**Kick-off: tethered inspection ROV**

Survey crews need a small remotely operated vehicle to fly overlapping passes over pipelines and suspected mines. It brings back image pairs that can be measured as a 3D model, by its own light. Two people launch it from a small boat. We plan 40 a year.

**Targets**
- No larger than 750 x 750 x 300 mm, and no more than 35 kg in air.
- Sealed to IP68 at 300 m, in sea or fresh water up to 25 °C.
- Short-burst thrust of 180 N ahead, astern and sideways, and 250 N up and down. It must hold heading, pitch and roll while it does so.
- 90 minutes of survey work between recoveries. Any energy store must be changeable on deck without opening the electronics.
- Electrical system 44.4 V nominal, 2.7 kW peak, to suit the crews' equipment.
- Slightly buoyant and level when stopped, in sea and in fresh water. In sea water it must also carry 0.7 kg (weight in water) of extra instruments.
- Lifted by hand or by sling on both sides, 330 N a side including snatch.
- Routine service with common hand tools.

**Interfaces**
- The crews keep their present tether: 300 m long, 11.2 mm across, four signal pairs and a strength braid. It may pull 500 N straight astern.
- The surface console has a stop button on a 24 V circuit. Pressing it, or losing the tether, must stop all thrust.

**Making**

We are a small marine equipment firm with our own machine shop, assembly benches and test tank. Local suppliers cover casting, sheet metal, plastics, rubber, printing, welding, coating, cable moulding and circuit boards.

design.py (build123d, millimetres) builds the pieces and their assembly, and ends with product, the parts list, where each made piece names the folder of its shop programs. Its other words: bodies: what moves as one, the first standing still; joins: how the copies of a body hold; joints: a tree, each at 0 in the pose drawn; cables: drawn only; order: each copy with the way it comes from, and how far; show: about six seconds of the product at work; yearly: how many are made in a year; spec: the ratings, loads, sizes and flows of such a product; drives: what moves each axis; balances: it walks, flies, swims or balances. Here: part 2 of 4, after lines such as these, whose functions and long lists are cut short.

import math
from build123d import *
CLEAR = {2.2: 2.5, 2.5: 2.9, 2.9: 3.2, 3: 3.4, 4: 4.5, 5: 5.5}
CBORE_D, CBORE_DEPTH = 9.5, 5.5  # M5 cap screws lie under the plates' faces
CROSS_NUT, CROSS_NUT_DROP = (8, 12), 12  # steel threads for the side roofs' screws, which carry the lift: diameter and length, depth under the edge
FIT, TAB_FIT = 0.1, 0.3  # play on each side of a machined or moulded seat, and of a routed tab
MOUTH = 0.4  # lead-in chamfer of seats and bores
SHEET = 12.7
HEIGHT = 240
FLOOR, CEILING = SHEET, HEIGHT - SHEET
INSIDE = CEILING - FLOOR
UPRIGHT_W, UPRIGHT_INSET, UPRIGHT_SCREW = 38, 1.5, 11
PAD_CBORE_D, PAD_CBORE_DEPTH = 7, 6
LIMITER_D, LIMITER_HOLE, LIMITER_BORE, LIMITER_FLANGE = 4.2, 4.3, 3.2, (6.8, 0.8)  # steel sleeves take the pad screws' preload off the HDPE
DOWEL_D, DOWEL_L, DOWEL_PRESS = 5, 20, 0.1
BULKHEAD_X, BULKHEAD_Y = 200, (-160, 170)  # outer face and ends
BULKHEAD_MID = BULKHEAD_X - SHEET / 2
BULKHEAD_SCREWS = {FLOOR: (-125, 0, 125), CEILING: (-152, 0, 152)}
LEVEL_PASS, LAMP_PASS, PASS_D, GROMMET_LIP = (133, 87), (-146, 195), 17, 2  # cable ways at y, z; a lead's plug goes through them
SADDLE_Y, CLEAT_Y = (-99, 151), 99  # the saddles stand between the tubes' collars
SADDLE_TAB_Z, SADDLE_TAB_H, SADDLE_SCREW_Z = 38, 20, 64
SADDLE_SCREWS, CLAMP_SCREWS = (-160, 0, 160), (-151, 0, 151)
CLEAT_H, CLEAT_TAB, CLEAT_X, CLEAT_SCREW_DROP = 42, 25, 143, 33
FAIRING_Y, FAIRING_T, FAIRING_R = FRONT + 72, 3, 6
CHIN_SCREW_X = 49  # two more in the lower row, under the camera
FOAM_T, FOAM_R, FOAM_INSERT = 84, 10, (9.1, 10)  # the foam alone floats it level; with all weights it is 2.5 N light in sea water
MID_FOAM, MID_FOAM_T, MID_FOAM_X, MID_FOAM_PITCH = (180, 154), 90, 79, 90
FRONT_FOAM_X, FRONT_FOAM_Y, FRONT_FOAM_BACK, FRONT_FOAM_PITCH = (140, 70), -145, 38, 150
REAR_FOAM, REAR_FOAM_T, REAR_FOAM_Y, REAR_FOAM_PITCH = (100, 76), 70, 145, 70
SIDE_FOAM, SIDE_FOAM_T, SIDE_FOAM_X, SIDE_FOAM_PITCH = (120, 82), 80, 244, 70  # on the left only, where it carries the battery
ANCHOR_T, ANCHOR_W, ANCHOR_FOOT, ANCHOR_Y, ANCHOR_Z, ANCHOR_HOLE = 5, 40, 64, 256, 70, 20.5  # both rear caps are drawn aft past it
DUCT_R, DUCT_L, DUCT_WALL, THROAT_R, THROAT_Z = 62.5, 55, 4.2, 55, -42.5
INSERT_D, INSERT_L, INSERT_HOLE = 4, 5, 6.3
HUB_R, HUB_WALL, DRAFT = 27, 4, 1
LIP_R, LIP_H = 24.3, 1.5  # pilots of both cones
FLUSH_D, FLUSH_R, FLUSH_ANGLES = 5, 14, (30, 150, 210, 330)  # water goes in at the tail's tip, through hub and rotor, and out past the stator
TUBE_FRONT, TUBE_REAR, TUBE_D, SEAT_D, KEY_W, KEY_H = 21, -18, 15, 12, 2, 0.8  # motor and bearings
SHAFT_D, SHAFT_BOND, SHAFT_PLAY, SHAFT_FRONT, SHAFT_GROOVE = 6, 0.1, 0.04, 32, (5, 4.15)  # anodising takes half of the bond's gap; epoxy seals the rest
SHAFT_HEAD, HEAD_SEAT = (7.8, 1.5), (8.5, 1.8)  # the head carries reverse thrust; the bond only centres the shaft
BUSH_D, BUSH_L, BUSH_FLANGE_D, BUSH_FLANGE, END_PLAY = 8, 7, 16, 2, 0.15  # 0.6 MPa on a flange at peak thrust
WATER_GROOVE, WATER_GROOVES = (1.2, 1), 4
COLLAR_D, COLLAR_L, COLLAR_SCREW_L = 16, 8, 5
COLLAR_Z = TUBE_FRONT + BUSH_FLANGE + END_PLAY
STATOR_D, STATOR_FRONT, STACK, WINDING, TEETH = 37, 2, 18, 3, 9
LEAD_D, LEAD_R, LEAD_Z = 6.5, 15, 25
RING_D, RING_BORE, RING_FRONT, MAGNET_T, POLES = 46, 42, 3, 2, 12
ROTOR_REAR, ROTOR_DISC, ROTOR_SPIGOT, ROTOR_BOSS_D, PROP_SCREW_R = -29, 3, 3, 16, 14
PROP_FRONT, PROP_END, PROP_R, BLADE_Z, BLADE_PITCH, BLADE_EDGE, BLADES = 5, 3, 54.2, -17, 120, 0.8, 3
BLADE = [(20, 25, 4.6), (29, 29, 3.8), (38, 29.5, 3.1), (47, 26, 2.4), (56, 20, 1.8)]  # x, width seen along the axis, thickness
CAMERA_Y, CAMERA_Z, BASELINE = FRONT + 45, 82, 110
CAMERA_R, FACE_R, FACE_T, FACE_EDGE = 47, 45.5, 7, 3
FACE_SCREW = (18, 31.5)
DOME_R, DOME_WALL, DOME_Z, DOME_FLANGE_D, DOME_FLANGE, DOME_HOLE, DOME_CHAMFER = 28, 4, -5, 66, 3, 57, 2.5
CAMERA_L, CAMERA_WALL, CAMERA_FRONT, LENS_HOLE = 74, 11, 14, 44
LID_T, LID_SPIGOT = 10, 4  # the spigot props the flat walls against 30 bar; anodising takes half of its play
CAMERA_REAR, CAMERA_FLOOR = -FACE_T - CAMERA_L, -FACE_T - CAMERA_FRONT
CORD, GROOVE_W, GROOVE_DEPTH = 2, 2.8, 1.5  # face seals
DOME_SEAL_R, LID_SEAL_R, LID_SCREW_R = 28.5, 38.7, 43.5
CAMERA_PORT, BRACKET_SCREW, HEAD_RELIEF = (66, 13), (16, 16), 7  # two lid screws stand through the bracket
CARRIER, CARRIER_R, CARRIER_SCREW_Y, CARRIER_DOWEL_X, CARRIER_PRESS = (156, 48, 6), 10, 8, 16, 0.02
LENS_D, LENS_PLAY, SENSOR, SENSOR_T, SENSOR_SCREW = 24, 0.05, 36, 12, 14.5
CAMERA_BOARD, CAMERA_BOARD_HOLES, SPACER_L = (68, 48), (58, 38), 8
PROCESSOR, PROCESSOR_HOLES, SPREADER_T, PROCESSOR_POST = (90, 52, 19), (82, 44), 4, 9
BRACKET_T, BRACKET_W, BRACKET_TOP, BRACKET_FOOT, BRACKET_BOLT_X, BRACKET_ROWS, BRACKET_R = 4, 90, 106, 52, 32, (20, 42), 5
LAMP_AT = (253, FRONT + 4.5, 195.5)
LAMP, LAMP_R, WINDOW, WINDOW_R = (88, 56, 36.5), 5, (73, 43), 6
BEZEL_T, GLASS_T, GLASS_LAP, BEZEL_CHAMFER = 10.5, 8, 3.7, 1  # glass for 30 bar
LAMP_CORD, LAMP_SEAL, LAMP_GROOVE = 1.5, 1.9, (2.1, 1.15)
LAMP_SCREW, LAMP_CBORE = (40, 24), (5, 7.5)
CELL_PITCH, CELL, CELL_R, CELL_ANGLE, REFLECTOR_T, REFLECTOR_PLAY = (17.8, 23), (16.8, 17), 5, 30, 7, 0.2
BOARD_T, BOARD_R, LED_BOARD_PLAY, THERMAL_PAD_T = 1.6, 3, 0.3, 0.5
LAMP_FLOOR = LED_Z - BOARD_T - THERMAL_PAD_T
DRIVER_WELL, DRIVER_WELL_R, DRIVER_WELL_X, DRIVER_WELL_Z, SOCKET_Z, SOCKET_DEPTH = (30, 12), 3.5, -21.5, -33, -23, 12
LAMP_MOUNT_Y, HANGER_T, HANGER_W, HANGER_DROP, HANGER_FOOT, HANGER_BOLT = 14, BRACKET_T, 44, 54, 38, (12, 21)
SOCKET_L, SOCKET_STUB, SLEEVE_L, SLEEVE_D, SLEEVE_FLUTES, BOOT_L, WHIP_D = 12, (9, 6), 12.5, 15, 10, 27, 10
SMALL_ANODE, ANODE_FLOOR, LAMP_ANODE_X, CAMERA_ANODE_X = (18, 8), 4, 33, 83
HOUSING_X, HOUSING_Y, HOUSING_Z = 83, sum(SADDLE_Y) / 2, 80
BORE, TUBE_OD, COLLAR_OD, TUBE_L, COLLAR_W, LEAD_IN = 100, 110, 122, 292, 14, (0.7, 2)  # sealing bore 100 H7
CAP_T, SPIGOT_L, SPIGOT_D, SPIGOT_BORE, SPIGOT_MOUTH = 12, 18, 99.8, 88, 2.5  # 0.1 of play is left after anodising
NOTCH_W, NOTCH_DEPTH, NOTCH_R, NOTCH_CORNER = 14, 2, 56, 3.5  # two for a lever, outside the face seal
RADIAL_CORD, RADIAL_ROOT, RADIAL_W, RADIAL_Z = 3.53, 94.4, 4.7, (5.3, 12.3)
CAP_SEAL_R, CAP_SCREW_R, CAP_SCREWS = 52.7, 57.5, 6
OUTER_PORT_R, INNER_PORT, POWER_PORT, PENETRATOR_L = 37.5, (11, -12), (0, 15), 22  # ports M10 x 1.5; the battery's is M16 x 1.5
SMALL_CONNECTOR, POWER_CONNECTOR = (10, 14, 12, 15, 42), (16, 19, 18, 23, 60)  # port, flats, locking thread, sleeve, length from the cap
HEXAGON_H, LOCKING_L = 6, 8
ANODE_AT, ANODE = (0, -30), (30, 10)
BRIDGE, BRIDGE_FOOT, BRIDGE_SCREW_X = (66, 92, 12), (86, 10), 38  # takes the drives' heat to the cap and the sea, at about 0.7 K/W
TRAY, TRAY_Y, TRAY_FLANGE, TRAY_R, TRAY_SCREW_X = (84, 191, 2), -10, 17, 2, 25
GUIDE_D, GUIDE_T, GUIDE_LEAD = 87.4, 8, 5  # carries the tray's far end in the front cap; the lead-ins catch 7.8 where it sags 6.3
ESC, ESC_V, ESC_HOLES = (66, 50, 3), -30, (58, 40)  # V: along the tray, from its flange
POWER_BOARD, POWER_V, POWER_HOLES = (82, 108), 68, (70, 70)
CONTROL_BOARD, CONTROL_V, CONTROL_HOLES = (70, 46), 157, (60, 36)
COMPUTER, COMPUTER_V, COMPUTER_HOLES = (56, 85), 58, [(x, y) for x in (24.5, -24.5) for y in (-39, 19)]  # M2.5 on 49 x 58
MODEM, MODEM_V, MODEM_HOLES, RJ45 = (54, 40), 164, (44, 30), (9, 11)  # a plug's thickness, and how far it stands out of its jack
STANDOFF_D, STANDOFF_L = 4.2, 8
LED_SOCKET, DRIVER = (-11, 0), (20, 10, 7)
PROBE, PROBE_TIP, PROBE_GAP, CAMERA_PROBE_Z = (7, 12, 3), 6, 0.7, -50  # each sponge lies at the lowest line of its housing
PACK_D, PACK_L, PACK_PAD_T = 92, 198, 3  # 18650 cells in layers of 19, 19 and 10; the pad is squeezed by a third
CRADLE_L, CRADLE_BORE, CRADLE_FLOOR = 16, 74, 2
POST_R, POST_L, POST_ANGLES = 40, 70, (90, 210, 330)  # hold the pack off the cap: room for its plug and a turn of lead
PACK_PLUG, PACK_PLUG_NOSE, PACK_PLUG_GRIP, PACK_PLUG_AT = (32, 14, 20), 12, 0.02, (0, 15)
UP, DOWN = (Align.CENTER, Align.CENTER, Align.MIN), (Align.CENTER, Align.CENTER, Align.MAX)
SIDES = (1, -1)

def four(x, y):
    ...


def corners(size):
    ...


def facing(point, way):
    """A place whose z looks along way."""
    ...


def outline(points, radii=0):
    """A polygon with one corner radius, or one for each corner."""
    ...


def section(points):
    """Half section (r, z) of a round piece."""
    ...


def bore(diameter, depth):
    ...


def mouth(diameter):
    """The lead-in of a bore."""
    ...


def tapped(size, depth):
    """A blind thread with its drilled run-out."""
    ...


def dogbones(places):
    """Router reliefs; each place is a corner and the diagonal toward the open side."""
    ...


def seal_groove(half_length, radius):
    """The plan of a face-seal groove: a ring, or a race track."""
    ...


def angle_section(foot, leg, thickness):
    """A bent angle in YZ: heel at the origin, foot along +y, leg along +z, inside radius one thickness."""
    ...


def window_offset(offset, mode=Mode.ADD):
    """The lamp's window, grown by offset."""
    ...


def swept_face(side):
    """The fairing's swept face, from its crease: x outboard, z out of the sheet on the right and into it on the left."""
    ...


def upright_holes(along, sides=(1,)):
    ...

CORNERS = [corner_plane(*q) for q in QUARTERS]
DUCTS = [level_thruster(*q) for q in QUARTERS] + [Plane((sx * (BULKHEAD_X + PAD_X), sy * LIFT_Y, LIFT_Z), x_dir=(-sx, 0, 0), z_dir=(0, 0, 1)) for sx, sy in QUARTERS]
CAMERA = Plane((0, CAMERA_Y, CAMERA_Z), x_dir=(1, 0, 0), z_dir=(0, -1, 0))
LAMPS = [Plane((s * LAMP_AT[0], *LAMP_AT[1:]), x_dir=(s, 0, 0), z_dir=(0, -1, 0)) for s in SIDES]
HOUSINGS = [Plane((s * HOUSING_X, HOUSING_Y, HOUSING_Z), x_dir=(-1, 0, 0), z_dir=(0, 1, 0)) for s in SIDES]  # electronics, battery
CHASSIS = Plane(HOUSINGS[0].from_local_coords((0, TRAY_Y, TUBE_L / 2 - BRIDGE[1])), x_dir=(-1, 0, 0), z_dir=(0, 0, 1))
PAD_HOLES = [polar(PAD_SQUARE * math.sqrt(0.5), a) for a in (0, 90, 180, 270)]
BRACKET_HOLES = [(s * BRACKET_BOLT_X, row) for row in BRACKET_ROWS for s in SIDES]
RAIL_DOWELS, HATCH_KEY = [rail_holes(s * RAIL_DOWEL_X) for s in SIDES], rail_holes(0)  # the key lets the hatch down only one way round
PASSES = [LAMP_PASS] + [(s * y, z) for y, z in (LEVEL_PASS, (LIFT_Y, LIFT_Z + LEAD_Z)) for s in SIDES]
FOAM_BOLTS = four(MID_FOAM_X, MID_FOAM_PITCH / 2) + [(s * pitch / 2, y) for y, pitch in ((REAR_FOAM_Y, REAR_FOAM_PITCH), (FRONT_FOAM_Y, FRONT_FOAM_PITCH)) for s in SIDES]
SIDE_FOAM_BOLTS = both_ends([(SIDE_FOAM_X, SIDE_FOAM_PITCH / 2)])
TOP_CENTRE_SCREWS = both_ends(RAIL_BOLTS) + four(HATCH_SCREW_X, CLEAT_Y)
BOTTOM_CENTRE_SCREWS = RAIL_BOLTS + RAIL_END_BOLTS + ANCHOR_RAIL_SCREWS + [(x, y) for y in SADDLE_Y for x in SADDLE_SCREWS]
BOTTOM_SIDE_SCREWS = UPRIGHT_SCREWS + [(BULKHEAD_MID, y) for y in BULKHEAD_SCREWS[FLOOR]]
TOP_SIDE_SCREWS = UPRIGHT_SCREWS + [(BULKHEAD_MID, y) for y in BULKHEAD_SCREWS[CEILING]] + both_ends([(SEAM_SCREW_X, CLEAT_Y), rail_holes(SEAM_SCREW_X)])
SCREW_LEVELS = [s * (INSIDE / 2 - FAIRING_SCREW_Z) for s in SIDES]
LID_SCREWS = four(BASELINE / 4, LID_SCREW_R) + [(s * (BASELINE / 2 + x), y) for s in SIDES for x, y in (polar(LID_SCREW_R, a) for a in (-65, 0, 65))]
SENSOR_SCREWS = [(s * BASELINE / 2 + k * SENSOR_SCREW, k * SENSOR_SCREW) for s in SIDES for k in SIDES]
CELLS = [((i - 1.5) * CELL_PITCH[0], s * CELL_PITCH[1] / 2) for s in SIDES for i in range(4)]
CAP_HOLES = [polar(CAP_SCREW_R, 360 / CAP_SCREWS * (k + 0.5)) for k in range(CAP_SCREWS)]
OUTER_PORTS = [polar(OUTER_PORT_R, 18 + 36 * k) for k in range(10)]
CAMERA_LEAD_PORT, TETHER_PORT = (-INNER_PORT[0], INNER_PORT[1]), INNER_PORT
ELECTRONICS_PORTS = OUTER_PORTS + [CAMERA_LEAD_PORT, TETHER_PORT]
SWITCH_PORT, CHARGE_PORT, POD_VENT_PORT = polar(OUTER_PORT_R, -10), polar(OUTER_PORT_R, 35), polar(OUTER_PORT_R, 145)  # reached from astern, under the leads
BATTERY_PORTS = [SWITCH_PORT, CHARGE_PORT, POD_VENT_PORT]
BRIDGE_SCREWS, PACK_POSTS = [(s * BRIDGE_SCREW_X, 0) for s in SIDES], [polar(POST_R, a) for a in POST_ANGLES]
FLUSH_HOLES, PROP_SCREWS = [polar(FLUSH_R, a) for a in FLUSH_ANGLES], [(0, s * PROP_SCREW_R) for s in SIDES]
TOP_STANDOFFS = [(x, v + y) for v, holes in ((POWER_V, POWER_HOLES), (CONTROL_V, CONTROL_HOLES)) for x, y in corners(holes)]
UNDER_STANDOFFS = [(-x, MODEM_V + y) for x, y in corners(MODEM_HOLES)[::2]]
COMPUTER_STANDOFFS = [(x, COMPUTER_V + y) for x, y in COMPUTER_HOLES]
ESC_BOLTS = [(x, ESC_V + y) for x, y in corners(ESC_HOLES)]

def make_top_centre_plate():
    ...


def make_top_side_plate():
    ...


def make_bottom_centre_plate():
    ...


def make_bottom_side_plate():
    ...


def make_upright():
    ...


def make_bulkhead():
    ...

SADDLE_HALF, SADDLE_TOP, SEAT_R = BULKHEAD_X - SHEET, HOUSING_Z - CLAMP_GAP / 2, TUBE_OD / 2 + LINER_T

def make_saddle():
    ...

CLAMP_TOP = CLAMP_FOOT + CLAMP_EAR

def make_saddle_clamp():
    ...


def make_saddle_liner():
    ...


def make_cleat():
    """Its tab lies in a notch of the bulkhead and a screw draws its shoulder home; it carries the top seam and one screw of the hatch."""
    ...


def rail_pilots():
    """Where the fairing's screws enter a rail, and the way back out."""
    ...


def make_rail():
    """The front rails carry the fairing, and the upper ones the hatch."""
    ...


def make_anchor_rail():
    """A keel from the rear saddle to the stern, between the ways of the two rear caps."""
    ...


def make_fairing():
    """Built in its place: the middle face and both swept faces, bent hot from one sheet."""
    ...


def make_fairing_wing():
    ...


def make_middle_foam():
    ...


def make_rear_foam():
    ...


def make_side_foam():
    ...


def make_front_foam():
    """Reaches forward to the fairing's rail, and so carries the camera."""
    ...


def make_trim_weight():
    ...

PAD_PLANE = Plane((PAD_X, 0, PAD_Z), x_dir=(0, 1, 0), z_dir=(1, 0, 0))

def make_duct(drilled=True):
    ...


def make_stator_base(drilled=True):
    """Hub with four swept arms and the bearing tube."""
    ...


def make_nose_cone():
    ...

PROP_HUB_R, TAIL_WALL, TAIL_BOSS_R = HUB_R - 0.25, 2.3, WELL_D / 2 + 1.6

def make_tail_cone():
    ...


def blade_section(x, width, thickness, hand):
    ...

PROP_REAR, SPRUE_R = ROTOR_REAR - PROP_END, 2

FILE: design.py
def make_propeller(hand):
    """Three blades of constant pitch on a hub that slips over the magnet ring; hand 1 is right-handed."""
    with BuildPart() as blade:
        loft([blade_section(*row, hand) for row in BLADE])
        Cylinder(PROP_R, 2 * DUCT_L, mode=Mode.INTERSECT)
    with BuildPart() as propeller:
        revolve(section([(0, PROP_REAR), (PROP_HUB_R, PROP_REAR), (HUB_R, BLADE_Z), (HUB_R - 0.3, PROP_FRONT), (0, PROP_FRONT)]), Axis.Z)
        with PolarLocations(0, BLADES):
            add(blade.part)
        revolve(section([(0, ROTOR_REAR), (RING_D / 2 + 0.1, ROTOR_REAR), (RING_D / 2 + 0.5, PROP_FRONT), (0, PROP_FRONT)]), Axis.Z, mode=Mode.SUBTRACT)
        revolve(section([(LIP_R - 2, PROP_REAR), (LIP_R, PROP_REAR), (LIP_R - 0.3, PROP_REAR - LIP_H), (LIP_R - 1.9, PROP_REAR - LIP_H)]), Axis.Z)  # pilot for the tail cone
        revolve(section([(0, PROP_REAR), (SPRUE_R, PROP_REAR), (SPRUE_R - 0.3, PROP_REAR - LIP_H), (0, PROP_REAR - LIP_H)]), Axis.Z)  # takes the sprue
        with Locations(*PROP_SCREWS):
            Hole(CLEAR[3] / 2)
        with Locations(*FLUSH_HOLES):
            Hole(FLUSH_D / 2)
    return propeller.part


ROTOR_NOSE = TUBE_REAR - BUSH_FLANGE - END_PLAY
RING_REAR, HEAD_Z = ROTOR_REAR + ROTOR_DISC, ROTOR_REAR + HEAD_SEAT[1]
SHAFT_REAR, ROTOR_BORE = HEAD_Z - SHAFT_HEAD[1], SHAFT_D + SHAFT_BOND


def rotor_profile():
    """Outside (r, z) of the rotor base, from its thrust face back."""
    boss, spigot, rim, face = ROTOR_BOSS_D / 2, (RING_BORE - SHAFT_BOND) / 2, RING_D / 2, RING_REAR + ROTOR_SPIGOT
    return [(boss - 0.3, ROTOR_NOSE), (boss, ROTOR_NOSE - 0.3), (boss, face), (spigot - 0.5, face), (spigot, face - 0.5), (spigot, RING_REAR),
            (rim, RING_REAR), (rim, ROTOR_REAR)]


def make_rotor_base():
    with BuildPart() as rotor:
        revolve(section([(ROTOR_BORE / 2, ROTOR_NOSE), *rotor_profile(), (ROTOR_BORE / 2, ROTOR_REAR)]), Axis.Z)
        with Locations(facing((0, 0, ROTOR_REAR), (0, 0, -1))):
            bore(*HEAD_SEAT)
        with Locations((0, 0, ROTOR_NOSE), facing((0, 0, HEAD_Z), (0, 0, -1))):
            mouth(ROTOR_BORE)
        with Locations(*PROP_SCREWS):
            Hole(3 / 2)
        with Locations(*FLUSH_HOLES):
            Hole(FLUSH_D / 2)
    return rotor.part


GROOVE_Z = COLLAR_Z + COLLAR_L / 2


def shaft_profile():
    """Outside (r, z) of the shaft, from its front end back: the journal, the bonded end and the head."""
    journal, bonded, head = (SHAFT_D - SHAFT_PLAY) / 2, SHAFT_D / 2, SHAFT_HEAD[0] / 2
    return [(journal - 0.5, SHAFT_FRONT), (journal, SHAFT_FRONT - 0.5), (journal, ROTOR_NOSE - 0.5), (bonded, ROTOR_NOSE - 1), (bonded, HEAD_Z),
            (head, HEAD_Z), (head, SHAFT_REAR + MOUTH), (head - MOUTH, SHAFT_REAR)]


def make_shaft():
    with BuildPart() as shaft:
        revolve(section([(0, SHAFT_FRONT), *shaft_profile(), (0, SHAFT_REAR)]), Axis.Z)
        root, half = SHAFT_GROOVE[0] / 2, SHAFT_GROOVE[1] / 2  # groove for the collar's set screw
        revolve(section([(root, GROOVE_Z - half), (SHAFT_D, GROOVE_Z - half), (SHAFT_D, GROOVE_Z + half), (root, GROOVE_Z + half)]), Axis.Z, mode=Mode.SUBTRACT)
    return shaft.part


def make_stator():
    with BuildPart() as stator:
        with BuildSketch(Plane.XY.offset(STATOR_FRONT)):
            Circle(STATOR_D / 2)
            Circle(STATOR_D / 2 - 1.5, mode=Mode.SUBTRACT)
            with PolarLocations(STATOR_D / 2, TEETH):
                Rectangle(5, 2, mode=Mode.SUBTRACT)
            with PolarLocations(STATOR_D / 4, TEETH, start_angle=180):
                Rectangle(STATOR_D / 2 - 1, 3)
            Circle(SEAT_D / 2 + 3)
        extrude(amount=-STACK)
        with Locations((0, 0, STATOR_FRONT - STACK / 2)), PolarLocations(12.7, TEETH, start_angle=180):  # coils
            Box(6.4, 6, STACK + 2 * WINDING)
        with Locations((-LEAD_R, 0, STATOR_FRONT + 1)):  # potted lead-out
            Cylinder(LEAD_D / 2, LEAD_Z + LEAD_D / 2 - STATOR_FRONT - 1, align=UP)
        Hole(SEAT_D / 2 + 0.03)
        with Locations((0, SEAT_D / 2, STATOR_FRONT)):
            Box(KEY_W + 2 * FIT, 2 * KEY_H + 2 * FIT, STACK, align=DOWN, mode=Mode.SUBTRACT)
    return stator.part


def make_magnet_ring():
    with BuildPart() as ring:
        with BuildSketch(Plane.XY.offset(STATOR_FRONT)):
            Circle(RING_BORE / 2 + 0.5)
            Circle(RING_BORE / 2 - MAGNET_T, mode=Mode.SUBTRACT)
            with PolarLocations(RING_BORE / 2, POLES):
                Rectangle(4 * MAGNET_T, 1.5, mode=Mode.SUBTRACT)
        extrude(amount=-STACK)
        revolve(section([(RING_BORE / 2, RING_REAR), (RING_D / 2, RING_REAR), (RING_D / 2, RING_FRONT), (RING_BORE / 2, RING_FRONT)]), Axis.Z)
    return ring.part


def make_bush():
    hole, seat = SHAFT_D / 2 + 0.01, BUSH_D / 2 + 0.03
    with BuildPart() as bush:
        revolve(section([(hole, BUSH_FLANGE), (BUSH_FLANGE_D / 2, BUSH_FLANGE), (BUSH_FLANGE_D / 2, 0), (seat, 0), (seat, 0.5 - BUSH_L), (seat - 0.3, -BUSH_L), (hole, -BUSH_L)]), Axis.Z)
        with Locations((0, 0, BUSH_FLANGE)), PolarLocations(BUSH_FLANGE_D / 4, WATER_GROOVES):
            Box(BUSH_FLANGE_D / 2 + 1, *WATER_GROOVE, align=DOWN, mode=Mode.SUBTRACT)
    return bush.part


def make_collar():
    with BuildPart() as collar:
        Cylinder(COLLAR_D / 2, COLLAR_L)
        Hole(SHAFT_D / 2)
        with Locations(facing((COLLAR_D / 2, 0, 0), (1, 0, 0))):
            bore(4, COLLAR_D / 2)
    return collar.part


# ================================================================ camera
EYES = [(s * BASELINE / 2, 0) for s in SIDES]
CARRIER_SCREWS, CARRIER_DOWELS = [(0, s * CARRIER_SCREW_Y) for s in SIDES], [(s * CARRIER_DOWEL_X, 0) for s in SIDES]
FACE_CBORE, CAMERA_THREAD, CARRIER_DOWEL = (6, 3), 7, (4, 10)
LID_SPIGOT_R, CAMERA_ANODES = CAMERA_R - CAMERA_WALL - FIT, [(s * CAMERA_ANODE_X, 0) for s in SIDES]


def make_camera_housing():
    with BuildPart() as housing:
        with BuildSketch(Plane.XY.offset(-FACE_T)):
            SlotCenterToCenter(BASELINE, 2 * CAMERA_R)
        extrude(amount=-CAMERA_L)
        with BuildSketch(Plane.XY.offset(CAMERA_REAR)):
            SlotCenterToCenter(BASELINE, 2 * (CAMERA_R - CAMERA_WALL))
        extrude(amount=CAMERA_L - CAMERA_FRONT, mode=Mode.SUBTRACT)
        chamfer(housing.edges().group_by(Axis.Z)[0] + housing.edges().group_by(Axis.Z)[-1], MOUTH)
        extrude(Pos(0, 0, CAMERA_REAR) * seal_groove(BASELINE / 2, LID_SEAL_R), GROOVE_DEPTH, mode=Mode.SUBTRACT)
        for x, y in EYES:
            with Locations((x, y, -FACE_T)):
                bore(DOME_FLANGE_D + 2 * FIT, DOME_FLANGE)
                mouth(DOME_FLANGE_D + 2 * FIT)
                bore(LENS_HOLE, CAMERA_FRONT)
            extrude(Pos(x, y, -FACE_T - DOME_FLANGE) * seal_groove(0, DOME_SEAL_R), -GROOVE_DEPTH, mode=Mode.SUBTRACT)
        with Locations(*[(x, y, -FACE_T) for x, y in four(*FACE_SCREW)]):  # 5 mm of wall stays under them
            tapped(3, CAMERA_THREAD)
        with Locations(*[facing((x, y, CAMERA_REAR), (0, 0, -1)) for x, y in LID_SCREWS]):
            tapped(3, CAMERA_THREAD + 2)
        with Locations(*[facing((x, y, CAMERA_FLOOR), (0, 0, -1)) for x, y in CARRIER_SCREWS]):
            tapped(4, CAMERA_THREAD)
        with Locations(*[facing((x, y, CAMERA_FLOOR), (0, 0, -1)) for x, y in CARRIER_DOWELS]):
            bore(CARRIER_DOWEL[0] - CARRIER_PRESS, CARRIER_DOWEL[1] / 2)
            bore(CARRIER_DOWEL[0] - 0.2, CARRIER_DOWEL[1] / 2 + 1.5)
    return housing.part


def make_face_plate():
    """Clamps both domes on their seals."""
    with BuildPart() as plate:
        with BuildSketch():
            SlotCenterToCenter(BASELINE, 2 * FACE_R)
        extrude(amount=-FACE_T)
        fillet(plate.edges().group_by(Axis.Z)[-1], FACE_EDGE)
        with Locations(*EYES):
            CounterSinkHole(DOME_HOLE / 2, DOME_HOLE / 2 + DOME_CHAMFER, counter_sink_angle=90)
        with Locations(*four(*FACE_SCREW)):
            CounterBoreHole(CLEAR[3] / 2, FACE_CBORE[0] / 2, FACE_CBORE[1])
    return plate.part


def make_camera_lid():
    with BuildPart() as lid:
        with BuildSketch():
            SlotCenterToCenter(BASELINE, 2 * CAMERA_R)
        extrude(amount=LID_T)
        with BuildSketch():
            SlotCenterToCenter(BASELINE, 2 * LID_SPIGOT_R)
        extrude(amount=-LID_SPIGOT)
        chamfer(lid.edges().group_by(Axis.Z)[0] + lid.edges().group_by(Axis.Z)[-1], MOUTH)
        with Locations(*LID_SCREWS):
            Hole(CLEAR[3] / 2)
        with Locations(*four(*CAMERA_PORT)):
            Hole(10 / 2)
        with Locations(*[(x, y, LID_T) for x, y in four(*BRACKET_SCREW) + CAMERA_ANODES]):
            tapped(4, CAMERA_THREAD)
        with Locations(*[facing((x, y, -LID_SPIGOT), (0, 0, -1)) for x, y in corners(PROCESSOR_HOLES)]):
            tapped(3, CAMERA_THREAD)
    return lid.part


def make_optical_carrier():
    with BuildPart() as carrier:
        with BuildSketch():
            RectangleRounded(*CARRIER[:2], CARRIER_R)
        extrude(amount=-CARRIER[2])
        for places, diameter in ((EYES, LENS_D + LENS_PLAY), (CARRIER_SCREWS, CLEAR[4]), (CARRIER_DOWELS, CARRIER_DOWEL[0] + 0.03), (SENSOR_SCREWS + corners(CAMERA_BOARD_HOLES), 3)):
            with Locations(*places):
                Hole(diameter / 2)
        with Locations(*[facing((x, y, -CARRIER[2]), (0, 0, -1)) for x, y in EYES]):
            mouth(LENS_D + LENS_PLAY)
    return carrier.part


def make_angle_bracket(width, foot, leg, thickness, foot_holes, leg_holes):
    with BuildPart() as bracket:
        extrude(angle_section(foot, leg, thickness), width / 2, both=True)
        fillet(bracket.edges().filter_by(Axis.Z).group_by(Axis.Y)[-1] + bracket.edges().filter_by(Axis.Y).group_by(Axis.Z)[-1], BRACKET_R)
        with Locations(*[(x, y, thickness) for x, y in foot_holes]):
            bore(CLEAR[5], thickness)
        for x, z, diameter in leg_holes:
            with Locations(facing((x, 0, z), (0, -1, 0))):
                bore(diameter, thickness)
    return bracket.part


CAMERA_LEG_HOLES = [(x, y, CLEAR[4]) for x, y in four(*BRACKET_SCREW)] + [(x, y, HEAD_RELIEF) for x, y in LID_SCREWS[2:4]]
CAMERA_BRACKET = (BRACKET_W, BRACKET_FOOT, BRACKET_TOP - FLOOR, BRACKET_T, BRACKET_HOLES, [(x, CAMERA_Z - FLOOR + y, d) for x, y, d in CAMERA_LEG_HOLES])
LAMP_BRACKET = (HANGER_W, HANGER_FOOT, HANGER_DROP, HANGER_T, [(s * HANGER_BOLT[0], HANGER_BOLT[1]) for s in SIDES],
                [(0, CEILING - LAMP_AT[2] + s * LAMP_MOUNT_Y, CLEAR[4]) for s in SIDES])


def make_camera_bracket():
    return make_angle_bracket(*CAMERA_BRACKET)


def make_dome():
    with BuildPart() as dome:
        for radius, mode in ((DOME_R, Mode.ADD), (DOME_R - DOME_WALL, Mode.SUBTRACT)):
            with Locations((0, 0, DOME_Z)):
                Sphere(radius, arc_size1=0, align=UP, mode=mode)
                Cylinder(radius, FACE_T + DOME_FLANGE + DOME_Z, align=DOWN, mode=mode)
        revolve(section([(DOME_R - 1, -FACE_T), (DOME_FLANGE_D / 2, -FACE_T), (DOME_FLANGE_D / 2, -FACE_T - DOME_FLANGE), (DOME_R - 1, -FACE_T - DOME_FLANGE)]), Axis.Z)
    return dome.part


def make_camera_module():
    """Sensor and wide-angle lens; the lens's pupil lies at the dome's centre."""
    length = DOME_Z - CAMERA_FLOOR + CARRIER[2] + 4
    with BuildPart() as module:
        Box(SENSOR, SENSOR, SENSOR_T, align=DOWN)
        revolve(section([(0, 0), (LENS_D / 2, 0), (LENS_D / 2, length - 1), (LENS_D / 2 - 1, length), (8, length), (7, length - 1.5), (5, length - 0.5), (0, length + 0.5)]), Axis.Z)
        with Locations(*[(k * SENSOR_SCREW, k * SENSOR_SCREW) for k in SIDES]):
            Hole(CLEAR[3] / 2)
    return module.part


def make_module(size, holes, blocks, thickness=BOARD_T, hole=CLEAR[2.9]):
    """A bought board: its plate with screw holes, and its chips and sockets as blocks (x, y, width, length, height)."""
    with BuildPart() as module:
        with BuildSketch():
            RectangleRounded(*size[:2], BOARD_R)
            with Locations(*holes):
                Circle(hole / 2, mode=Mode.SUBTRACT)
        extrude(amount=thickness)
        for x, y, *block in blocks:
            with Locations((x, y, thickness)):
                Box(*block, align=UP)
    return module.part


def make_image_processor():
    """The module on its heat spreader, with four posts for its carrier board."""
    with BuildPart() as processor:
        add(make_module(PROCESSOR, corners(PROCESSOR_HOLES), [(0, 0, 72, 46, PROCESSOR_POST - SPREADER_T)], SPREADER_T))
        with Locations(*corners(PROCESSOR_HOLES)):
            add(make_sleeve(6, CLEAR[2.9], SPREADER_T, PROCESSOR_POST))
    return processor.part


def make_board(size, holes):
    return make_module(size, corners(holes), [])


def make_camera_board():
    return make_board(CAMERA_BOARD, CAMERA_BOARD_HOLES)


def make_power_board():
    return make_board(POWER_BOARD, POWER_HOLES)


def make_control_board():
    return make_board(CONTROL_BOARD, CONTROL_HOLES)


# ================================================================ lamp
LAMP_THREAD = 7.5
LAMP_BACK_HOLES = [(0, s * LAMP_MOUNT_Y) for s in SIDES] + [(LAMP_ANODE_X, 0)]


def make_lamp_body():
    with BuildPart() as body:
        with BuildSketch(Plane.XY.offset(-BEZEL_T)):
            RectangleRounded(*LAMP[:2], LAMP_R)
        extrude(amount=BEZEL_T - LAMP[2])
        with BuildSketch(Plane.XY.offset(-BEZEL_T)):
            window_offset(0)
        extrude(amount=LAMP_FLOOR + BEZEL_T, mode=Mode.SUBTRACT)
        chamfer(body.faces().sort_by(Axis.Z)[-1].inner_wires()[0].edges() + body.edges().group_by(Axis.Z)[0], MOUTH)
        with BuildSketch(Plane.XY.offset(-BEZEL_T)):  # seal groove
            window_offset(LAMP_SEAL + LAMP_GROOVE[0] / 2)
            window_offset(LAMP_SEAL - LAMP_GROOVE[0] / 2, Mode.SUBTRACT)
        extrude(amount=-LAMP_GROOVE[1], mode=Mode.SUBTRACT)
        with BuildSketch(Plane.XY.offset(LAMP_FLOOR)):  # the driver's well, between the rows of LEDs
            with Locations((DRIVER_WELL_X, 0)):
                RectangleRounded(*DRIVER_WELL, DRIVER_WELL_R)
        extrude(amount=DRIVER_WELL_Z - LAMP_FLOOR, mode=Mode.SUBTRACT)
        with Locations((0, 0, LAMP_FLOOR)):
            tapped(3, CAMERA_THREAD + 1)
        with Locations(facing((-LAMP[0] / 2, 0, SOCKET_Z), (-1, 0, 0))):
            bore(8, SOCKET_DEPTH)  # socket M8 x 1
        with Locations(*[facing((x, y, -LAMP[2]), (0, 0, -1)) for x, y in four(*LAMP_SCREW)]):
            CounterBoreHole(CLEAR[2.5] / 2, LAMP_CBORE[0] / 2, LAMP_CBORE[1])
        with Locations(*[facing((x, y, -LAMP[2]), (0, 0, -1)) for x, y in LAMP_BACK_HOLES]):
            tapped(4, CAMERA_THREAD + 2)
    return body.part


def make_lamp_bezel():
    with BuildPart() as bezel:
        with BuildSketch():
            RectangleRounded(*LAMP[:2], LAMP_R)
            window_offset(0, Mode.SUBTRACT)
        extrude(amount=-BEZEL_T)
        chamfer(bezel.edges().group_by(Axis.Z)[-1], BEZEL_CHAMFER)
        with BuildSketch(Plane.XY.offset(-BEZEL_T)):
            window_offset(GLASS_LAP + 2 * FIT)
        extrude(amount=GLASS_T, mode=Mode.SUBTRACT)
        with Locations(*[facing((x, y, -BEZEL_T), (0, 0, -1)) for x, y in four(*LAMP_SCREW)]):
            tapped(2.5, LAMP_THREAD)
    return bezel.part


def make_lamp_sheet(offset, thickness, hole=0):
    """Glass, thermal pad and LED board all follow the window."""
    with BuildPart() as sheet:
        with BuildSketch():
            window_offset(offset)
            if hole:
                Circle(hole / 2, mode=Mode.SUBTRACT)
        extrude(amount=thickness)
    return sheet.part


def make_led_board():
    return make_lamp_sheet(-LED_BOARD_PLAY, BOARD_T, CLEAR[2.9])


def make_thermal_pad():
    with BuildPart() as pad:
        add(make_lamp_sheet(-0.5, THERMAL_PAD_T, CLEAR[3]))
        with Locations((DRIVER_WELL_X - 2, 0, 0)):
            Box(DRIVER_WELL[0] + 4, DRIVER_WELL[1], 2, mode=Mode.SUBTRACT)
    return pad.part


def make_reflector():
    with BuildPart() as reflector:
        add(make_lamp_sheet(-REFLECTOR_PLAY, REFLECTOR_T))
        with BuildSketch(Plane.XY.offset(REFLECTOR_T)):
            with Locations(*CELLS):
                RectangleRounded(*CELL, CELL_R)
        extrude(amount=-REFLECTOR_T, taper=CELL_ANGLE, mode=Mode.SUBTRACT)
        with Locations((0, 0, REFLECTOR_T)):
            CounterBoreHole(CLEAR[3] / 2, FACE_CBORE[0] / 2, FACE_CBORE[1])
    return reflector.part


def make_lamp_bracket():
    return make_angle_bracket(*LAMP_BRACKET)


# ================================================================ pressure housings
def tube_bore():
    """Inside (r, z) of the tube from its mouth to its middle."""
    return [(BORE / 2 + LEAD_IN[0], TUBE_L / 2), (BORE / 2, TUBE_L / 2 - LEAD_IN[1]), (BORE / 2, 0)]


def make_pressure_tube():
    end = TUBE_L / 2
    with BuildPart() as tube:
        revolve(section([(TUBE_OD / 2, 0), (TUBE_OD / 2, end - COLLAR_W), (COLLAR_OD / 2, end - COLLAR_W), (COLLAR_OD / 2, end - 0.5), (COLLAR_OD / 2 - 0.5, end), *tube_bore()]), Axis.Z)
        with Locations(*[(x, y, end) for x, y in CAP_HOLES]):
            tapped(3, CAMERA_THREAD + 2.5)
        mirror(about=Plane.XY)
    return tube.part


def cap_profile():
    """Outside (r, z) of a cap, from the spigot's end to the outer face; z = 0 lies on the tube's end."""
    spigot, rim = SPIGOT_D / 2, COLLAR_OD / 2
    return [(spigot - LEAD_IN[0], -SPIGOT_L), (spigot, LEAD_IN[1] - SPIGOT_L), (spigot, 0), (rim - 0.5, 0), (rim, 0.5), (rim, CAP_T - 0.5), (rim - 0.5, CAP_T)]


def make_cap(ports=()):
    """A cap with ports has the battery's socket too."""
    hollow = SPIGOT_BORE / 2
    with BuildPart() as cap:
        revolve(section([(0, 0), (hollow, 0), (hollow, SPIGOT_MOUTH - SPIGOT_L), (hollow + SPIGOT_MOUTH, -SPIGOT_L), *cap_profile(), (0, CAP_T)]), Axis.Z)
        for z in RADIAL_Z:
            revolve(section([(RADIAL_ROOT / 2, -z - RADIAL_W / 2), (BORE / 2, -z - RADIAL_W / 2), (BORE / 2, -z + RADIAL_W / 2), (RADIAL_ROOT / 2, -z + RADIAL_W / 2)]), Axis.Z, mode=Mode.SUBTRACT)
        extrude(seal_groove(0, CAP_SEAL_R), GROOVE_DEPTH, mode=Mode.SUBTRACT)
        with BuildSketch():
            with PolarLocations(NOTCH_R + NOTCH_W / 2, 2):
                RectangleRounded(NOTCH_W, NOTCH_W, NOTCH_CORNER)
        extrude(amount=NOTCH_DEPTH, mode=Mode.SUBTRACT)
        with Locations(*CAP_HOLES):
            Hole(CLEAR[3] / 2)
        if ports:
            with Locations(*ports):
                Hole(SMALL_CONNECTOR[0] / 2)
            with Locations(POWER_PORT):
                Hole(POWER_CONNECTOR[0] / 2)
    return cap.part


def make_front_cap():
    with BuildPart() as cap:
        add(make_cap())
        with Locations((*ANODE_AT, CAP_T)):
            tapped(4, CAMERA_THREAD)
    return cap.part


def make_electronics_cap():
    with BuildPart() as cap:
        add(make_cap(ELECTRONICS_PORTS))
        with Locations(*[facing((x, y, 0), (0, 0, -1)) for x, y in BRIDGE_SCREWS]):
            tapped(4, CAMERA_THREAD)
    return cap.part


def make_battery_cap():
    with BuildPart() as cap:
        add(make_cap(BATTERY_PORTS))
        with Locations(*[facing((x, y, 0), (0, 0, -1)) for x, y in PACK_POSTS]):
            tapped(3, CAMERA_THREAD)
    return cap.part


BRIDGE_FOOT_HOLES = [((x, BRIDGE_FOOT[1] - BRIDGE[1], 0), (0, 1, 0)) for x, _ in BRIDGE_SCREWS]
BRIDGE_END_HOLES = [((s * TRAY_SCREW_X, 0, 0), (0, 1, 0)) for s in SIDES]


def make_heat_bridge():
    """A speed controller lies on each face and the tray hangs on its end, at y = 0; its foot is screwed to the cap. All four joints have thermal paste."""
    (width, length, thickness), (foot, sole) = BRIDGE, BRIDGE_FOOT
    right = [(foot / 2, -length), (foot / 2, sole - length), (width / 2, sole - length), (width / 2, 0)]
    with BuildPart() as bridge:
        with BuildSketch():
            add(outline(right + [(-x, y) for x, y in right[::-1]]))
            dogbones([(s * width / 2, sole - length, s, 1) for s in SIDES])
        extrude(amount=thickness / 2, both=True)
        with Locations(*ESC_BOLTS):
            Hole(3 / 2)
        with Locations(*[facing(*hole) for hole in BRIDGE_FOOT_HOLES]):
            bore(CLEAR[4], sole)
        with Locations(*[facing(*hole) for hole in BRIDGE_END_HOLES]):
            tapped(3, CAMERA_THREAD)
    return bridge.part


TRAY_HOLES = TOP_STANDOFFS + UNDER_STANDOFFS + COMPUTER_STANDOFFS


def make_chassis():
    """A tray with one flange for the heat bridge and one for the guide."""
    with BuildPart() as chassis:
        extrude(angle_section(TRAY[1] / 2, TRAY_FLANGE, TRAY[2]), TRAY[0] / 2, both=True)
        fillet(chassis.edges().filter_by(Axis.Y).group_by(Axis.Z)[-1], TRAY_R)
        with Locations(*[facing((s * TRAY_SCREW_X, 0, -TRAY_Y), (0, -1, 0)) for s in SIDES]):
            bore(CLEAR[3], TRAY[2])
        mirror(about=Plane.XZ.offset(-TRAY[1] / 2))
        with Locations(*[(x, y, TRAY[2]) for x, y in TRAY_HOLES]):
            bore(STANDOFF_D, TRAY[2])
    return chassis.part


def guide_profile():
    """Outside (r, z) of the guide, from its leading face back."""
    return [(GUIDE_D / 2 - GUIDE_LEAD, GUIDE_T), (GUIDE_D / 2, GUIDE_T - GUIDE_LEAD), (GUIDE_D / 2, 0)]


def make_chassis_guide():
    with BuildPart() as guide:
        revolve(section([(0, GUIDE_T), *guide_profile(), (0, 0)]), Axis.Z)
        with Locations((TRAY_SCREW_X, 0), (-TRAY_SCREW_X, 0)):
            Hole(3 / 2)
    return guide.part


def make_pack_pad():
    return make_sleeve(PACK_D, CRADLE_BORE, 0, PACK_PAD_T)


def cradle_profiles():
    """Outside and inside (r, z) of the cradle, from its open end."""
    rim, seat = BORE / 2 - 0.2, PACK_D / 2 + 0.5
    return ([(rim - 1, CRADLE_L), (rim, CRADLE_L - 1), (rim, 0)],
            [(seat + 1, CRADLE_L), (seat, CRADLE_L - 1), (seat, CRADLE_FLOOR), (CRADLE_BORE / 2, CRADLE_FLOOR), (CRADLE_BORE / 2, 0)])


def make_pack_cradle():
    outside, inside = cradle_profiles()
    with BuildPart() as cradle:
        revolve(section(outside[::-1] + inside), Axis.Z)
    return cradle.part


# ================================================================ standard and bought parts
def make_round(*profile):
    with BuildPart() as piece:
        revolve(section(list(profile)), Axis.Z)
    return piece.part


def make_screw(size, length, head, height, key, crown=0.1):
    """Cap screw; with a larger crown, a button head."""
    with BuildPart() as screw:
        revolve(section([(0, -length), (size * 0.38, -length), (size / 2, size * 0.12 - length), (size / 2, 0), (head / 2, 0), (head / 2, height * (1 - crown)),
                         (head / 2 - height * crown, height), (0, height)]), Axis.Z)
        with BuildSketch(Plane.XY.offset(height)):
            RegularPolygon(key / 2, 6, major_radius=False)
        extrude(amount=-0.55 * height, mode=Mode.SUBTRACT)
    return screw.part


def make_cap_screw(size, length):
    head, key = {2.5: (4.5, 2), 3: (5.5, 2.5), 4: (7, 3), 5: (8.5, 4)}[size]
    return make_screw(size, length, head, size, key)


def make_tapping_screw(size, length):
    head, height = 1.9 * size, 0.83 * size
    return make_round((0, -length), (0.1 * size, -length), (size / 2, 0.8 * size - length), (size / 2, 0), (head / 2, 0), (head / 2, 0.55 * height), (0.33 * head, height), (0, height))


def make_hexagon(flats, height, hole, *profile):
    """A nut or fitting: a hexagon on z = 0, and a round body (r, z) that runs through it."""
    with BuildPart() as fitting:
        with BuildSketch():
            RegularPolygon(flats / 2, 6, major_radius=False)
        extrude(amount=height)
        if profile:
            revolve(section([(0, profile[0][1]), *profile, (0, profile[-1][1])]), Axis.Z)
        if hole:
            Hole(hole / 2)
    return fitting.part

def make_spacer(length):
    """Male-female hexagon spacer M3."""
    with BuildPart() as spacer:
        add(make_hexagon(5.5, length, 0, (1.5, -5), (1.5, 1)))
        with Locations((0, 0, length)):
            bore(3, 7)
    return spacer.part


def make_sleeve(outside, inside, low, high):
    return make_round((inside / 2, low), (outside / 2, low), (outside / 2, high), (inside / 2, high))


def make_cross_nut():
    """A round bar along z, threaded across its middle along y; the slot in its end is left undrawn."""
    with BuildPart() as nut:
        Cylinder(CROSS_NUT[0] / 2, CROSS_NUT[1])
        with Locations(facing((0, CROSS_NUT[0], 0), (0, 1, 0))):
            bore(5, 2 * CROSS_NUT[0])
    return nut.part


def make_dowel(size, length):
    return make_round((0, 0), (0.4 * size, 0), (size / 2, 0.1 * size), (size / 2, length - 0.1 * size), (0.4 * size, length), (0, length))


def make_o_ring(radius, cord):
    with BuildPart() as ring:
        Torus(radius, cord / 2)
    return ring.part


def make_laid_o_ring(length, width, radius, cord):
    """An O-ring that lies in a groove of straight runs and round corners."""
    with BuildPart() as ring:
        with BuildSketch(mode=Mode.PRIVATE) as plan:
            SlotOverall(length, width) if 2 * radius == width else RectangleRounded(length, width, radius)
        path = plan.wire()
        with BuildSketch(Plane(path @ 0, z_dir=path % 0)):
            Circle(cord / 2)
        sweep(path=path)
    return ring.part


def make_block(length, width, height):
    with BuildPart() as block:
        Box(length, width, height, align=UP)
    return block.part


def make_grommet():
    """Flange on z = 0; the bead snaps out behind the bulkhead."""
    hole, neck, lip = LEAD_D / 2, PASS_D / 2, GROMMET_LIP
    return make_round((hole, lip), (neck + lip, lip), (neck + lip, 0), (neck, 0), (neck, -SHEET), (neck + lip / 3, -SHEET), (neck - lip / 2, -SHEET - lip), (hole, -SHEET - lip))


def make_port_fitting(height, neck, hole=0, port=10, flats=14):
    """Penetrator, vent, switch, socket or sensor, with a face seal under its hexagon."""
    return make_hexagon(flats, HEXAGON_H, hole, (port / 2, -CAP_T), (port / 2, 1), (neck / 2, 1), (neck / 2, height - 1), (neck / 2 - 0.5, height))


def make_socket(port, flats, thread, *_):
    """Its pins and key are left undrawn"""
    return make_port_fitting(HEXAGON_H + LOCKING_L, thread, port=port, flats=flats)


def flutes(diameter, z, length):
    """The grip of a locking sleeve."""
    with Locations((0, 0, z)), PolarLocations(diameter / 2 + 0.4, SLEEVE_FLUTES):
        Cylinder(1, length, align=UP, mode=Mode.SUBTRACT)


def make_plug(_, flats, thread, sleeve, length):
    """Locking sleeve and moulded boot, in the socket's coordinates."""
    start, seat = HEXAGON_H + 1, HEXAGON_H + LOCKING_L
    with BuildPart() as plug:
        revolve(section([(thread / 2, start), (sleeve / 2, start), (sleeve / 2, length / 2), (thread / 2, length / 2 + 1), (thread / 2 - 1.5, length), (0, length), (0, seat), (thread / 2, seat)]), Axis.Z)
        flutes(sleeve, seat, length / 2)
    return plug.part


def make_locking_sleeve():
    """The lamp plug's fluted nut."""
    stub, nut = SOCKET_STUB[0] / 2, SLEEVE_D / 2
    with BuildPart() as sleeve:
        revolve(section([(stub, 0), (nut - 0.7, 0), (nut, 0.7), (nut, 6.3), (nut - 0.7, 7), (5.5, 7), (5.5, SLEEVE_L), (0, SLEEVE_L), (0, SOCKET_STUB[1] + 1), (stub, SOCKET_STUB[1] + 1)]), Axis.Z)
        flutes(SLEEVE_D, 0, SLEEVE_L)
    return sleeve.part


def make_anode(diameter, height):
    return make_round((CLEAR[4] / 2, 0), (diameter / 2, 0), (diameter / 2 - 2, height), (4, height), (4, ANODE_FLOOR), (CLEAR[4] / 2, ANODE_FLOOR))


def make_limiter(length):
    """Flange on z = 0."""
    flange, height = LIMITER_FLANGE
    return make_round((LIMITER_BORE / 2, height), (flange / 2, height), (flange / 2, 0), (LIMITER_D / 2, 0), (LIMITER_D / 2, -length), (LIMITER_BORE / 2, -length))


def make_leak_probe():
    """A pliant strip, stuck in the bottom of a cap's hollow; its sponge hangs over the spigot's end, down to the tube's floor."""
    (width, length, thickness), seat, floor, over = PROBE, SPIGOT_BORE / 2, BORE / 2 - PROBE_GAP, -SPIGOT_L - 1
    angle, root = math.degrees(width / seat), SPIGOT_MOUTH - SPIGOT_L + length
    with BuildPart() as probe:
        strip = [(seat - thickness, root), (seat, root), (seat, over), (floor, over), (floor, over - PROBE_TIP), (seat - thickness, over - PROBE_TIP)]
        revolve(Rot(0, 0, -90 - angle / 2) * section(strip), Axis.Z, angle)
    return probe.part


def plug_key(shrink):
    """The section of the pack's plug; two cut corners key it."""
    x, y = PACK_PLUG[0] / 2 - shrink, PACK_PLUG[1] / 2 - shrink
    return outline([(x, -y), (x, y - 3), (x - 3, y), (3 - x, y), (-x, y - 3), (-x, -y)])


def make_battery_pack():
    with BuildPart() as pack:
        Cylinder(PACK_D / 2, PACK_L, align=DOWN)
        extrude(Pos(*PACK_PLUG_AT) * plug_key(1), -PACK_PLUG_NOSE, mode=Mode.SUBTRACT)
    return pack.part


def make_pack_plug():
    with BuildPart() as plug:
        extrude(plug_key(0), PACK_PLUG[2])
        extrude(plug_key(1 - PACK_PLUG_GRIP), -PACK_PLUG_NOSE)
    return plug.part


# ================================================================ where the copies stand
def on(plane, x=0, y=0, z=0, flip=False):
    return plane.location * Pos(x, y, z) * Rot(0, 180 * flip, 0)


def from_above(points):
    return [Pos(x, y, HEIGHT - CBORE_DEPTH) for x, y in points]


def from_below(points):
    return [facing((x, y, CBORE_DEPTH), (0, 0, -1)) for x, y in points]


def both_sides(points):
    return [(s * x, y) for s in SIDES for x, y in points]


def across(y):
    """An upright plate that crosses the vehicle at y."""
    return Plane((0, y + SHEET / 2, 0), x_dir=(1, 0, 0), z_dir=(0, -1, 0)).location


CAPS = [Plane(on(h, z=e * TUBE_L / 2, flip=e < 0)) for h in HOUSINGS for e in (-1, 1)]  # electronics front, rear; battery front, rear
LID = Plane(on(CAMERA, z=CAMERA_REAR, flip=True))
CARRIER_BACK = CAMERA_FLOOR - CARRIER[2]
THRUSTER_PORTS = [OUTER_PORTS[k] for k in (4, 0, 5, 9, 6, 1, 3, 8)]
CAP_SOCKETS = [Plane(on(CAPS[1], x, y, CAP_T)) for x, y in THRUSTER_PORTS + [CAMERA_LEAD_PORT, TETHER_PORT]]
POWER_PLUGS = [Plane(on(c, *POWER_PORT, CAP_T)) for c in CAPS[1::2]]
PENETRATORS = [Plane(on(LID, x, y, LID_T)) for x, y in four(*CAMERA_PORT)[:3]]  # left lamp, right lamp, supply
VENTS = [on(CAPS[1], *OUTER_PORTS[7], CAP_T), on(CAPS[3], *POD_VENT_PORT, CAP_T), on(LID, *four(*CAMERA_PORT)[3], LID_T)]
SMALL_ANODES = [on(LID, x, y, LID_T) for x, y in CAMERA_ANODES] + [on(p, LAMP_ANODE_X, 0, -LAMP[2], True) for p in LAMPS]
UPRIGHT_SEATS = [on(d) * on(PAD_PLANE, *p, SHEET - PAD_CBORE_DEPTH) for d in DUCTS[:4] for p in PAD_HOLES]
BULKHEAD_SEATS = [on(d) * on(PAD_PLANE, *p, SHEET) for d in DUCTS[4:] for p in PAD_HOLES]
FOAM_FIXINGS = FOAM_BOLTS + [(-x, y) for x, y in SIDE_FOAM_BOLTS]
RAIL_PINS = [(*p, FLOOR) for p in RAIL_DOWELS] + [(*p, CEILING) for p in RAIL_DOWELS + [HATCH_KEY] + [(x, -y) for x, y in RAIL_DOWELS]]
SOCKETS = [Plane(lamp.location * facing((-LAMP[0] / 2, 0, SOCKET_Z), (-1, 0, 0))) for lamp in LAMPS]
FAIRING_SCREWS = [facing(Vector(x, y, HEIGHT / 2 + z) + Vector(way) * FAIRING_T, way) for (x, y, _), way in rail_pilots() for z in SCREW_LEVELS
                  if z < 0 or abs(x) != CHIN_SCREW_X]
GRIP = Plane((0, ANCHOR_Y, ANCHOR_Z), x_dir=(1, 0, 0), z_dir=(0, 1, 0))
GRIP_L, GRIP_THREAD, BREAKOUT = 64, 16, (16, 25)  # in the potted breakout the tether's pairs go over into a 6.5 mm whip
GUIDE = Plane(CHASSIS.from_local_coords((0, TRAY[1], -TRAY_Y)), x_dir=(1, 0, 0), z_dir=(0, -1, 0))
CONTROLLERS = [Plane(on(CHASSIS, 0, ESC_V, s * BRIDGE[2] / 2 - TRAY_Y, s < 0)) for s in SIDES]  # upper, lower
CAMERA_BOTTOM = Plane(CAMERA.from_local_coords((0, CAMERA_WALL - CAMERA_R, CAMERA_PROBE_Z)), x_dir=(0, 1, 0), z_dir=(0, 0, 1))
BOARD_Z = STANDOFF_L

if __name__ == "__main__":
    top_side, bottom_side, upright, bulkhead = make_top_side_plate(), make_bottom_side_plate(), make_upright(), make_bulkhead()
    saddle, clamp, liner, cleat, rail, wing = make_saddle(), make_saddle_clamp(), make_saddle_liner(), make_cleat(), make_rail(), make_fairing_wing()
    middle_foam, weight, grommet = make_middle_foam(), make_trim_weight(), make_grommet()
    duct, base, nose, tail, right_propeller, left_propeller = make_duct(), make_stator_base(), make_nose_cone(), make_tail_cone(), make_propeller(1), make_propeller(-1)
    rotor_base, shaft, stator, ring, bush, collar = make_rotor_base(), make_shaft(), make_stator(), make_magnet_ring(), make_bush(), make_collar()
    lamp_body, bezel, reflector, led_board, thermal_pad, lamp_bracket = make_lamp_body(), make_lamp_bezel(), make_reflector(), make_led_board(), make_thermal_pad(), make_lamp_bracket()
    tube, front_cap, cradle, dome, camera_module = make_pressure_tube(), make_front_cap(), make_pack_cradle(), make_dome(), make_camera_module()
    cap_screw = {size: make_cap_screw(*size) for size in ((2.5, 6), (2.5, 25), (3, 6), (3, 8), (3, 10), (3, 12), (3, 16), (3, 18), (3, 20), (4, 10), (4, 12), (4, 16),
                                                         (5, 16), (5, 20), (5, 25), (5, 30), (5, 40), (5, 55))}
    arm_screw, cone_screw = make_tapping_screw(2.2, 9.5), make_tapping_screw(2.9, 13)
    set_screw = make_round((0, -COLLAR_SCREW_L), (1.5, -COLLAR_SCREW_L), (2, 0.5 - COLLAR_SCREW_L), (2, 0), (0, 0))
    insert, foam_insert = make_sleeve(INSERT_D, 3, -INSERT_L, 0), make_sleeve(FOAM_INSERT[0] - 0.1, 5, -FOAM_INSERT[1], 0)
    short_limiter, long_limiter = make_limiter(SHEET - PAD_CBORE_DEPTH), make_limiter(SHEET)
    lock_nut, cross_nut = make_hexagon(8, 4.7, 5, (3.75, 1), (3.75, 5.6), (3.2, 6.2)), make_cross_nut()
    dowel, carrier_dowel, standoff = make_dowel(DOWEL_D, DOWEL_L), make_dowel(*CARRIER_DOWEL), make_sleeve(STANDOFF_D, 3, 0, STANDOFF_L)
    spacer, post, small_standoff = make_spacer(SPACER_L), make_spacer(POST_L), make_sleeve(STANDOFF_D, 2.5, 0, STANDOFF_L)
    radial_seal, cap_seal, dome_seal = make_o_ring((94 + RADIAL_CORD) / 2, RADIAL_CORD), make_o_ring(52.5, CORD), make_o_ring(DOME_SEAL_R, CORD)
    lid_seal = make_laid_o_ring(BASELINE + 2 * LID_SEAL_R, 2 * LID_SEAL_R, LID_SEAL_R, CORD)
    lamp_seal = make_laid_o_ring(WINDOW[0] + 2 * LAMP_SEAL, WINDOW[1] + 2 * LAMP_SEAL, WINDOW_R + LAMP_SEAL, LAMP_CORD)
    glass, driver = make_lamp_sheet(GLASS_LAP, GLASS_T), make_block(*DRIVER)
    socket = make_hexagon(12, 3, 0, (4, -7.5), (4, 1), (5.5, 1), (5.5, SOCKET_L), (SOCKET_STUB[0] / 2, SOCKET_L), (SOCKET_STUB[0] / 2, SOCKET_L + SOCKET_STUB[1]))
    sleeve = make_locking_sleeve()
    boot = make_round((0, 0), (6.5, 0), (6.8, 6), (6.5, BOOT_L - 6), (5.5, BOOT_L), (0, BOOT_L))
    penetrator, vent = make_port_fitting(PENETRATOR_L, 13, LEAD_D), make_port_fitting(14, 12)
    small_socket, small_plug = make_socket(*SMALL_CONNECTOR), make_plug(*SMALL_CONNECTOR)
    battery_socket, battery_plug = make_socket(*POWER_CONNECTOR), make_plug(*POWER_CONNECTOR)
    anode, small_anode, leak_probe = make_anode(*ANODE), make_anode(*SMALL_ANODE), make_leak_probe()
    esc = make_module(ESC, corners(ESC_HOLES), [(0, 3, 48, 36, 9), (0, -20, 48, 10, 19), (0, 22, 30, 6, 19)], ESC[2])
    processor_carrier = make_module(PROCESSOR, corners(PROCESSOR_HOLES), [(0, 0, 70, 30, PROCESSOR[2] - PROCESSOR_POST - BOARD_T)])
    computer = make_module(COMPUTER, COMPUTER_HOLES, [(0, 0, 16, 16, 6), (0, 34, 40, 16, 13), (0, -36, 30, 8, 8)], hole=2.7)
    modem = make_module(MODEM, corners(MODEM_HOLES)[::2], [(0, 0, 32, 34, 12)])
    grip = make_hexagon(27, 8, 0, (BREAKOUT[0] / 2 - 3, -GRIP_THREAD - BREAKOUT[1]), (BREAKOUT[0] / 2, -GRIP_THREAD - BREAKOUT[1] / 2), (BREAKOUT[0] / 2, -GRIP_THREAD),
                        (10, -GRIP_THREAD), (10, 1), (13, 1), (13, 28), (10, 32), (7, GRIP_L))
    assembly = Compound(children=[
        Pos(0, 0, 0) * make_bottom_centre_plate(),  # Bottom centre plate-1
        *[Rot(0, 0, a) * bottom_side for a in (0, 180)],  # Bottom side plate
        Pos(0, 0, CEILING) * make_top_centre_plate(),  # Top centre plate-1
        *[Pos(0, 0, CEILING) * Rot(0, 0, a) * top_side for a in (0, 180)],  # Top side plate
        *[on(c) * upright for c in CORNERS],  # Upright
        *[Pos(x, y, z - DOWEL_L / 2) * dowel for z in (FLOOR, CEILING) for x, y in both_sides(upright_holes((0,)))],  # Upright dowel
        *[on(Plane.YZ, z=s * BULKHEAD_MID - SHEET / 2) * bulkhead for s in SIDES],  # Bulkhead
        *[on(c, s * UPRIGHT_SCREW, INSIDE - CROSS_NUT_DROP, SHEET / 2) * cross_nut for c in CORNERS for s in SIDES],  # Cross nut
        *[on(Plane.YZ, y, CEILING - CROSS_NUT_DROP, s * BULKHEAD_MID) * cross_nut for s in SIDES for y in BULKHEAD_SCREWS[CEILING]],  # Cross nut
        *[across(y) * saddle for y in SADDLE_Y],  # Saddle
        *[across(y) * clamp for y in SADDLE_Y],  # Saddle clamp
        *[on(h, z=y - HOUSING_Y) * liner for h in HOUSINGS for y in SADDLE_Y],  # Saddle liner
        *[Rot(0, 0, a) * across(s * CLEAT_Y) * Pos(0, CEILING, 0) * cleat for a in (0, 180) for s in SIDES],  # Cleat
        *[facing((s * BULKHEAD_X, e * CLEAT_Y, CEILING - CLEAT_SCREW_DROP), (s, 0, 0)) * cap_screw[5, 30] for s in SIDES for e in SIDES],  # Cleat screw
        *[facing((s * SADDLE_HALF, y, z), (-s, 0, 0)) * grommet for s in SIDES for y, z in PASSES],  # Lead grommet
        Pos(0, 0, FLOOR) * rail,  # Rail-1
        *[Pos(0, 0, CEILING) * Rot(0, 0, a) * Rot(0, 180, 0) * rail for a in (0, 180)],  # Rail
        *[Pos(x, y, z - DOWEL_L / 2) * dowel for x, y, z in RAIL_PINS],  # Rail dowel
        Pos(0, 0, FLOOR) * make_anchor_rail(),  # Anchor rail-1
        *[p * cap_screw[5, 25] for p in from_below(BOTTOM_CENTRE_SCREWS + both_sides(BOTTOM_SIDE_SCREWS))],  # Bottom screw
        *[p * cap_screw[5, 25] for p in from_above(TOP_CENTRE_SCREWS + both_sides(TOP_SIDE_SCREWS))],  # Top screw
        *[facing((s * BULKHEAD_X, y, SADDLE_SCREW_Z), (s, 0, 0)) * cap_screw[5, 30] for s in SIDES for y in SADDLE_Y],  # Saddle screw
        *[Pos(x, y, CLAMP_TOP) * cap_screw[5, 40] for y in SADDLE_Y for x in CLAMP_SCREWS],  # Clamp screw
        Pos(0, 0, 0) * make_fairing(),  # Fairing-1
        *[on(swept_face(s), z=-FAIRING_T * (s > 0)) * wing for s in SIDES],  # Fairing wing
        *[p * cone_screw for p in FAIRING_SCREWS],  # Fairing screw
        *[Pos(s * MID_FOAM_X, 0, CEILING) * Rot(0, 0, 90) * middle_foam for s in SIDES],  # Middle foam
        Pos(0, REAR_FOAM_Y, CEILING) * make_rear_foam(),  # Rear foam-1
        Pos(0, FRONT_FOAM_Y, CEILING) * make_front_foam(),  # Front foam-1
        Pos(-SIDE_FOAM_X, 0, CEILING) * Rot(0, 0, 90) * make_side_foam(),  # Side foam-1
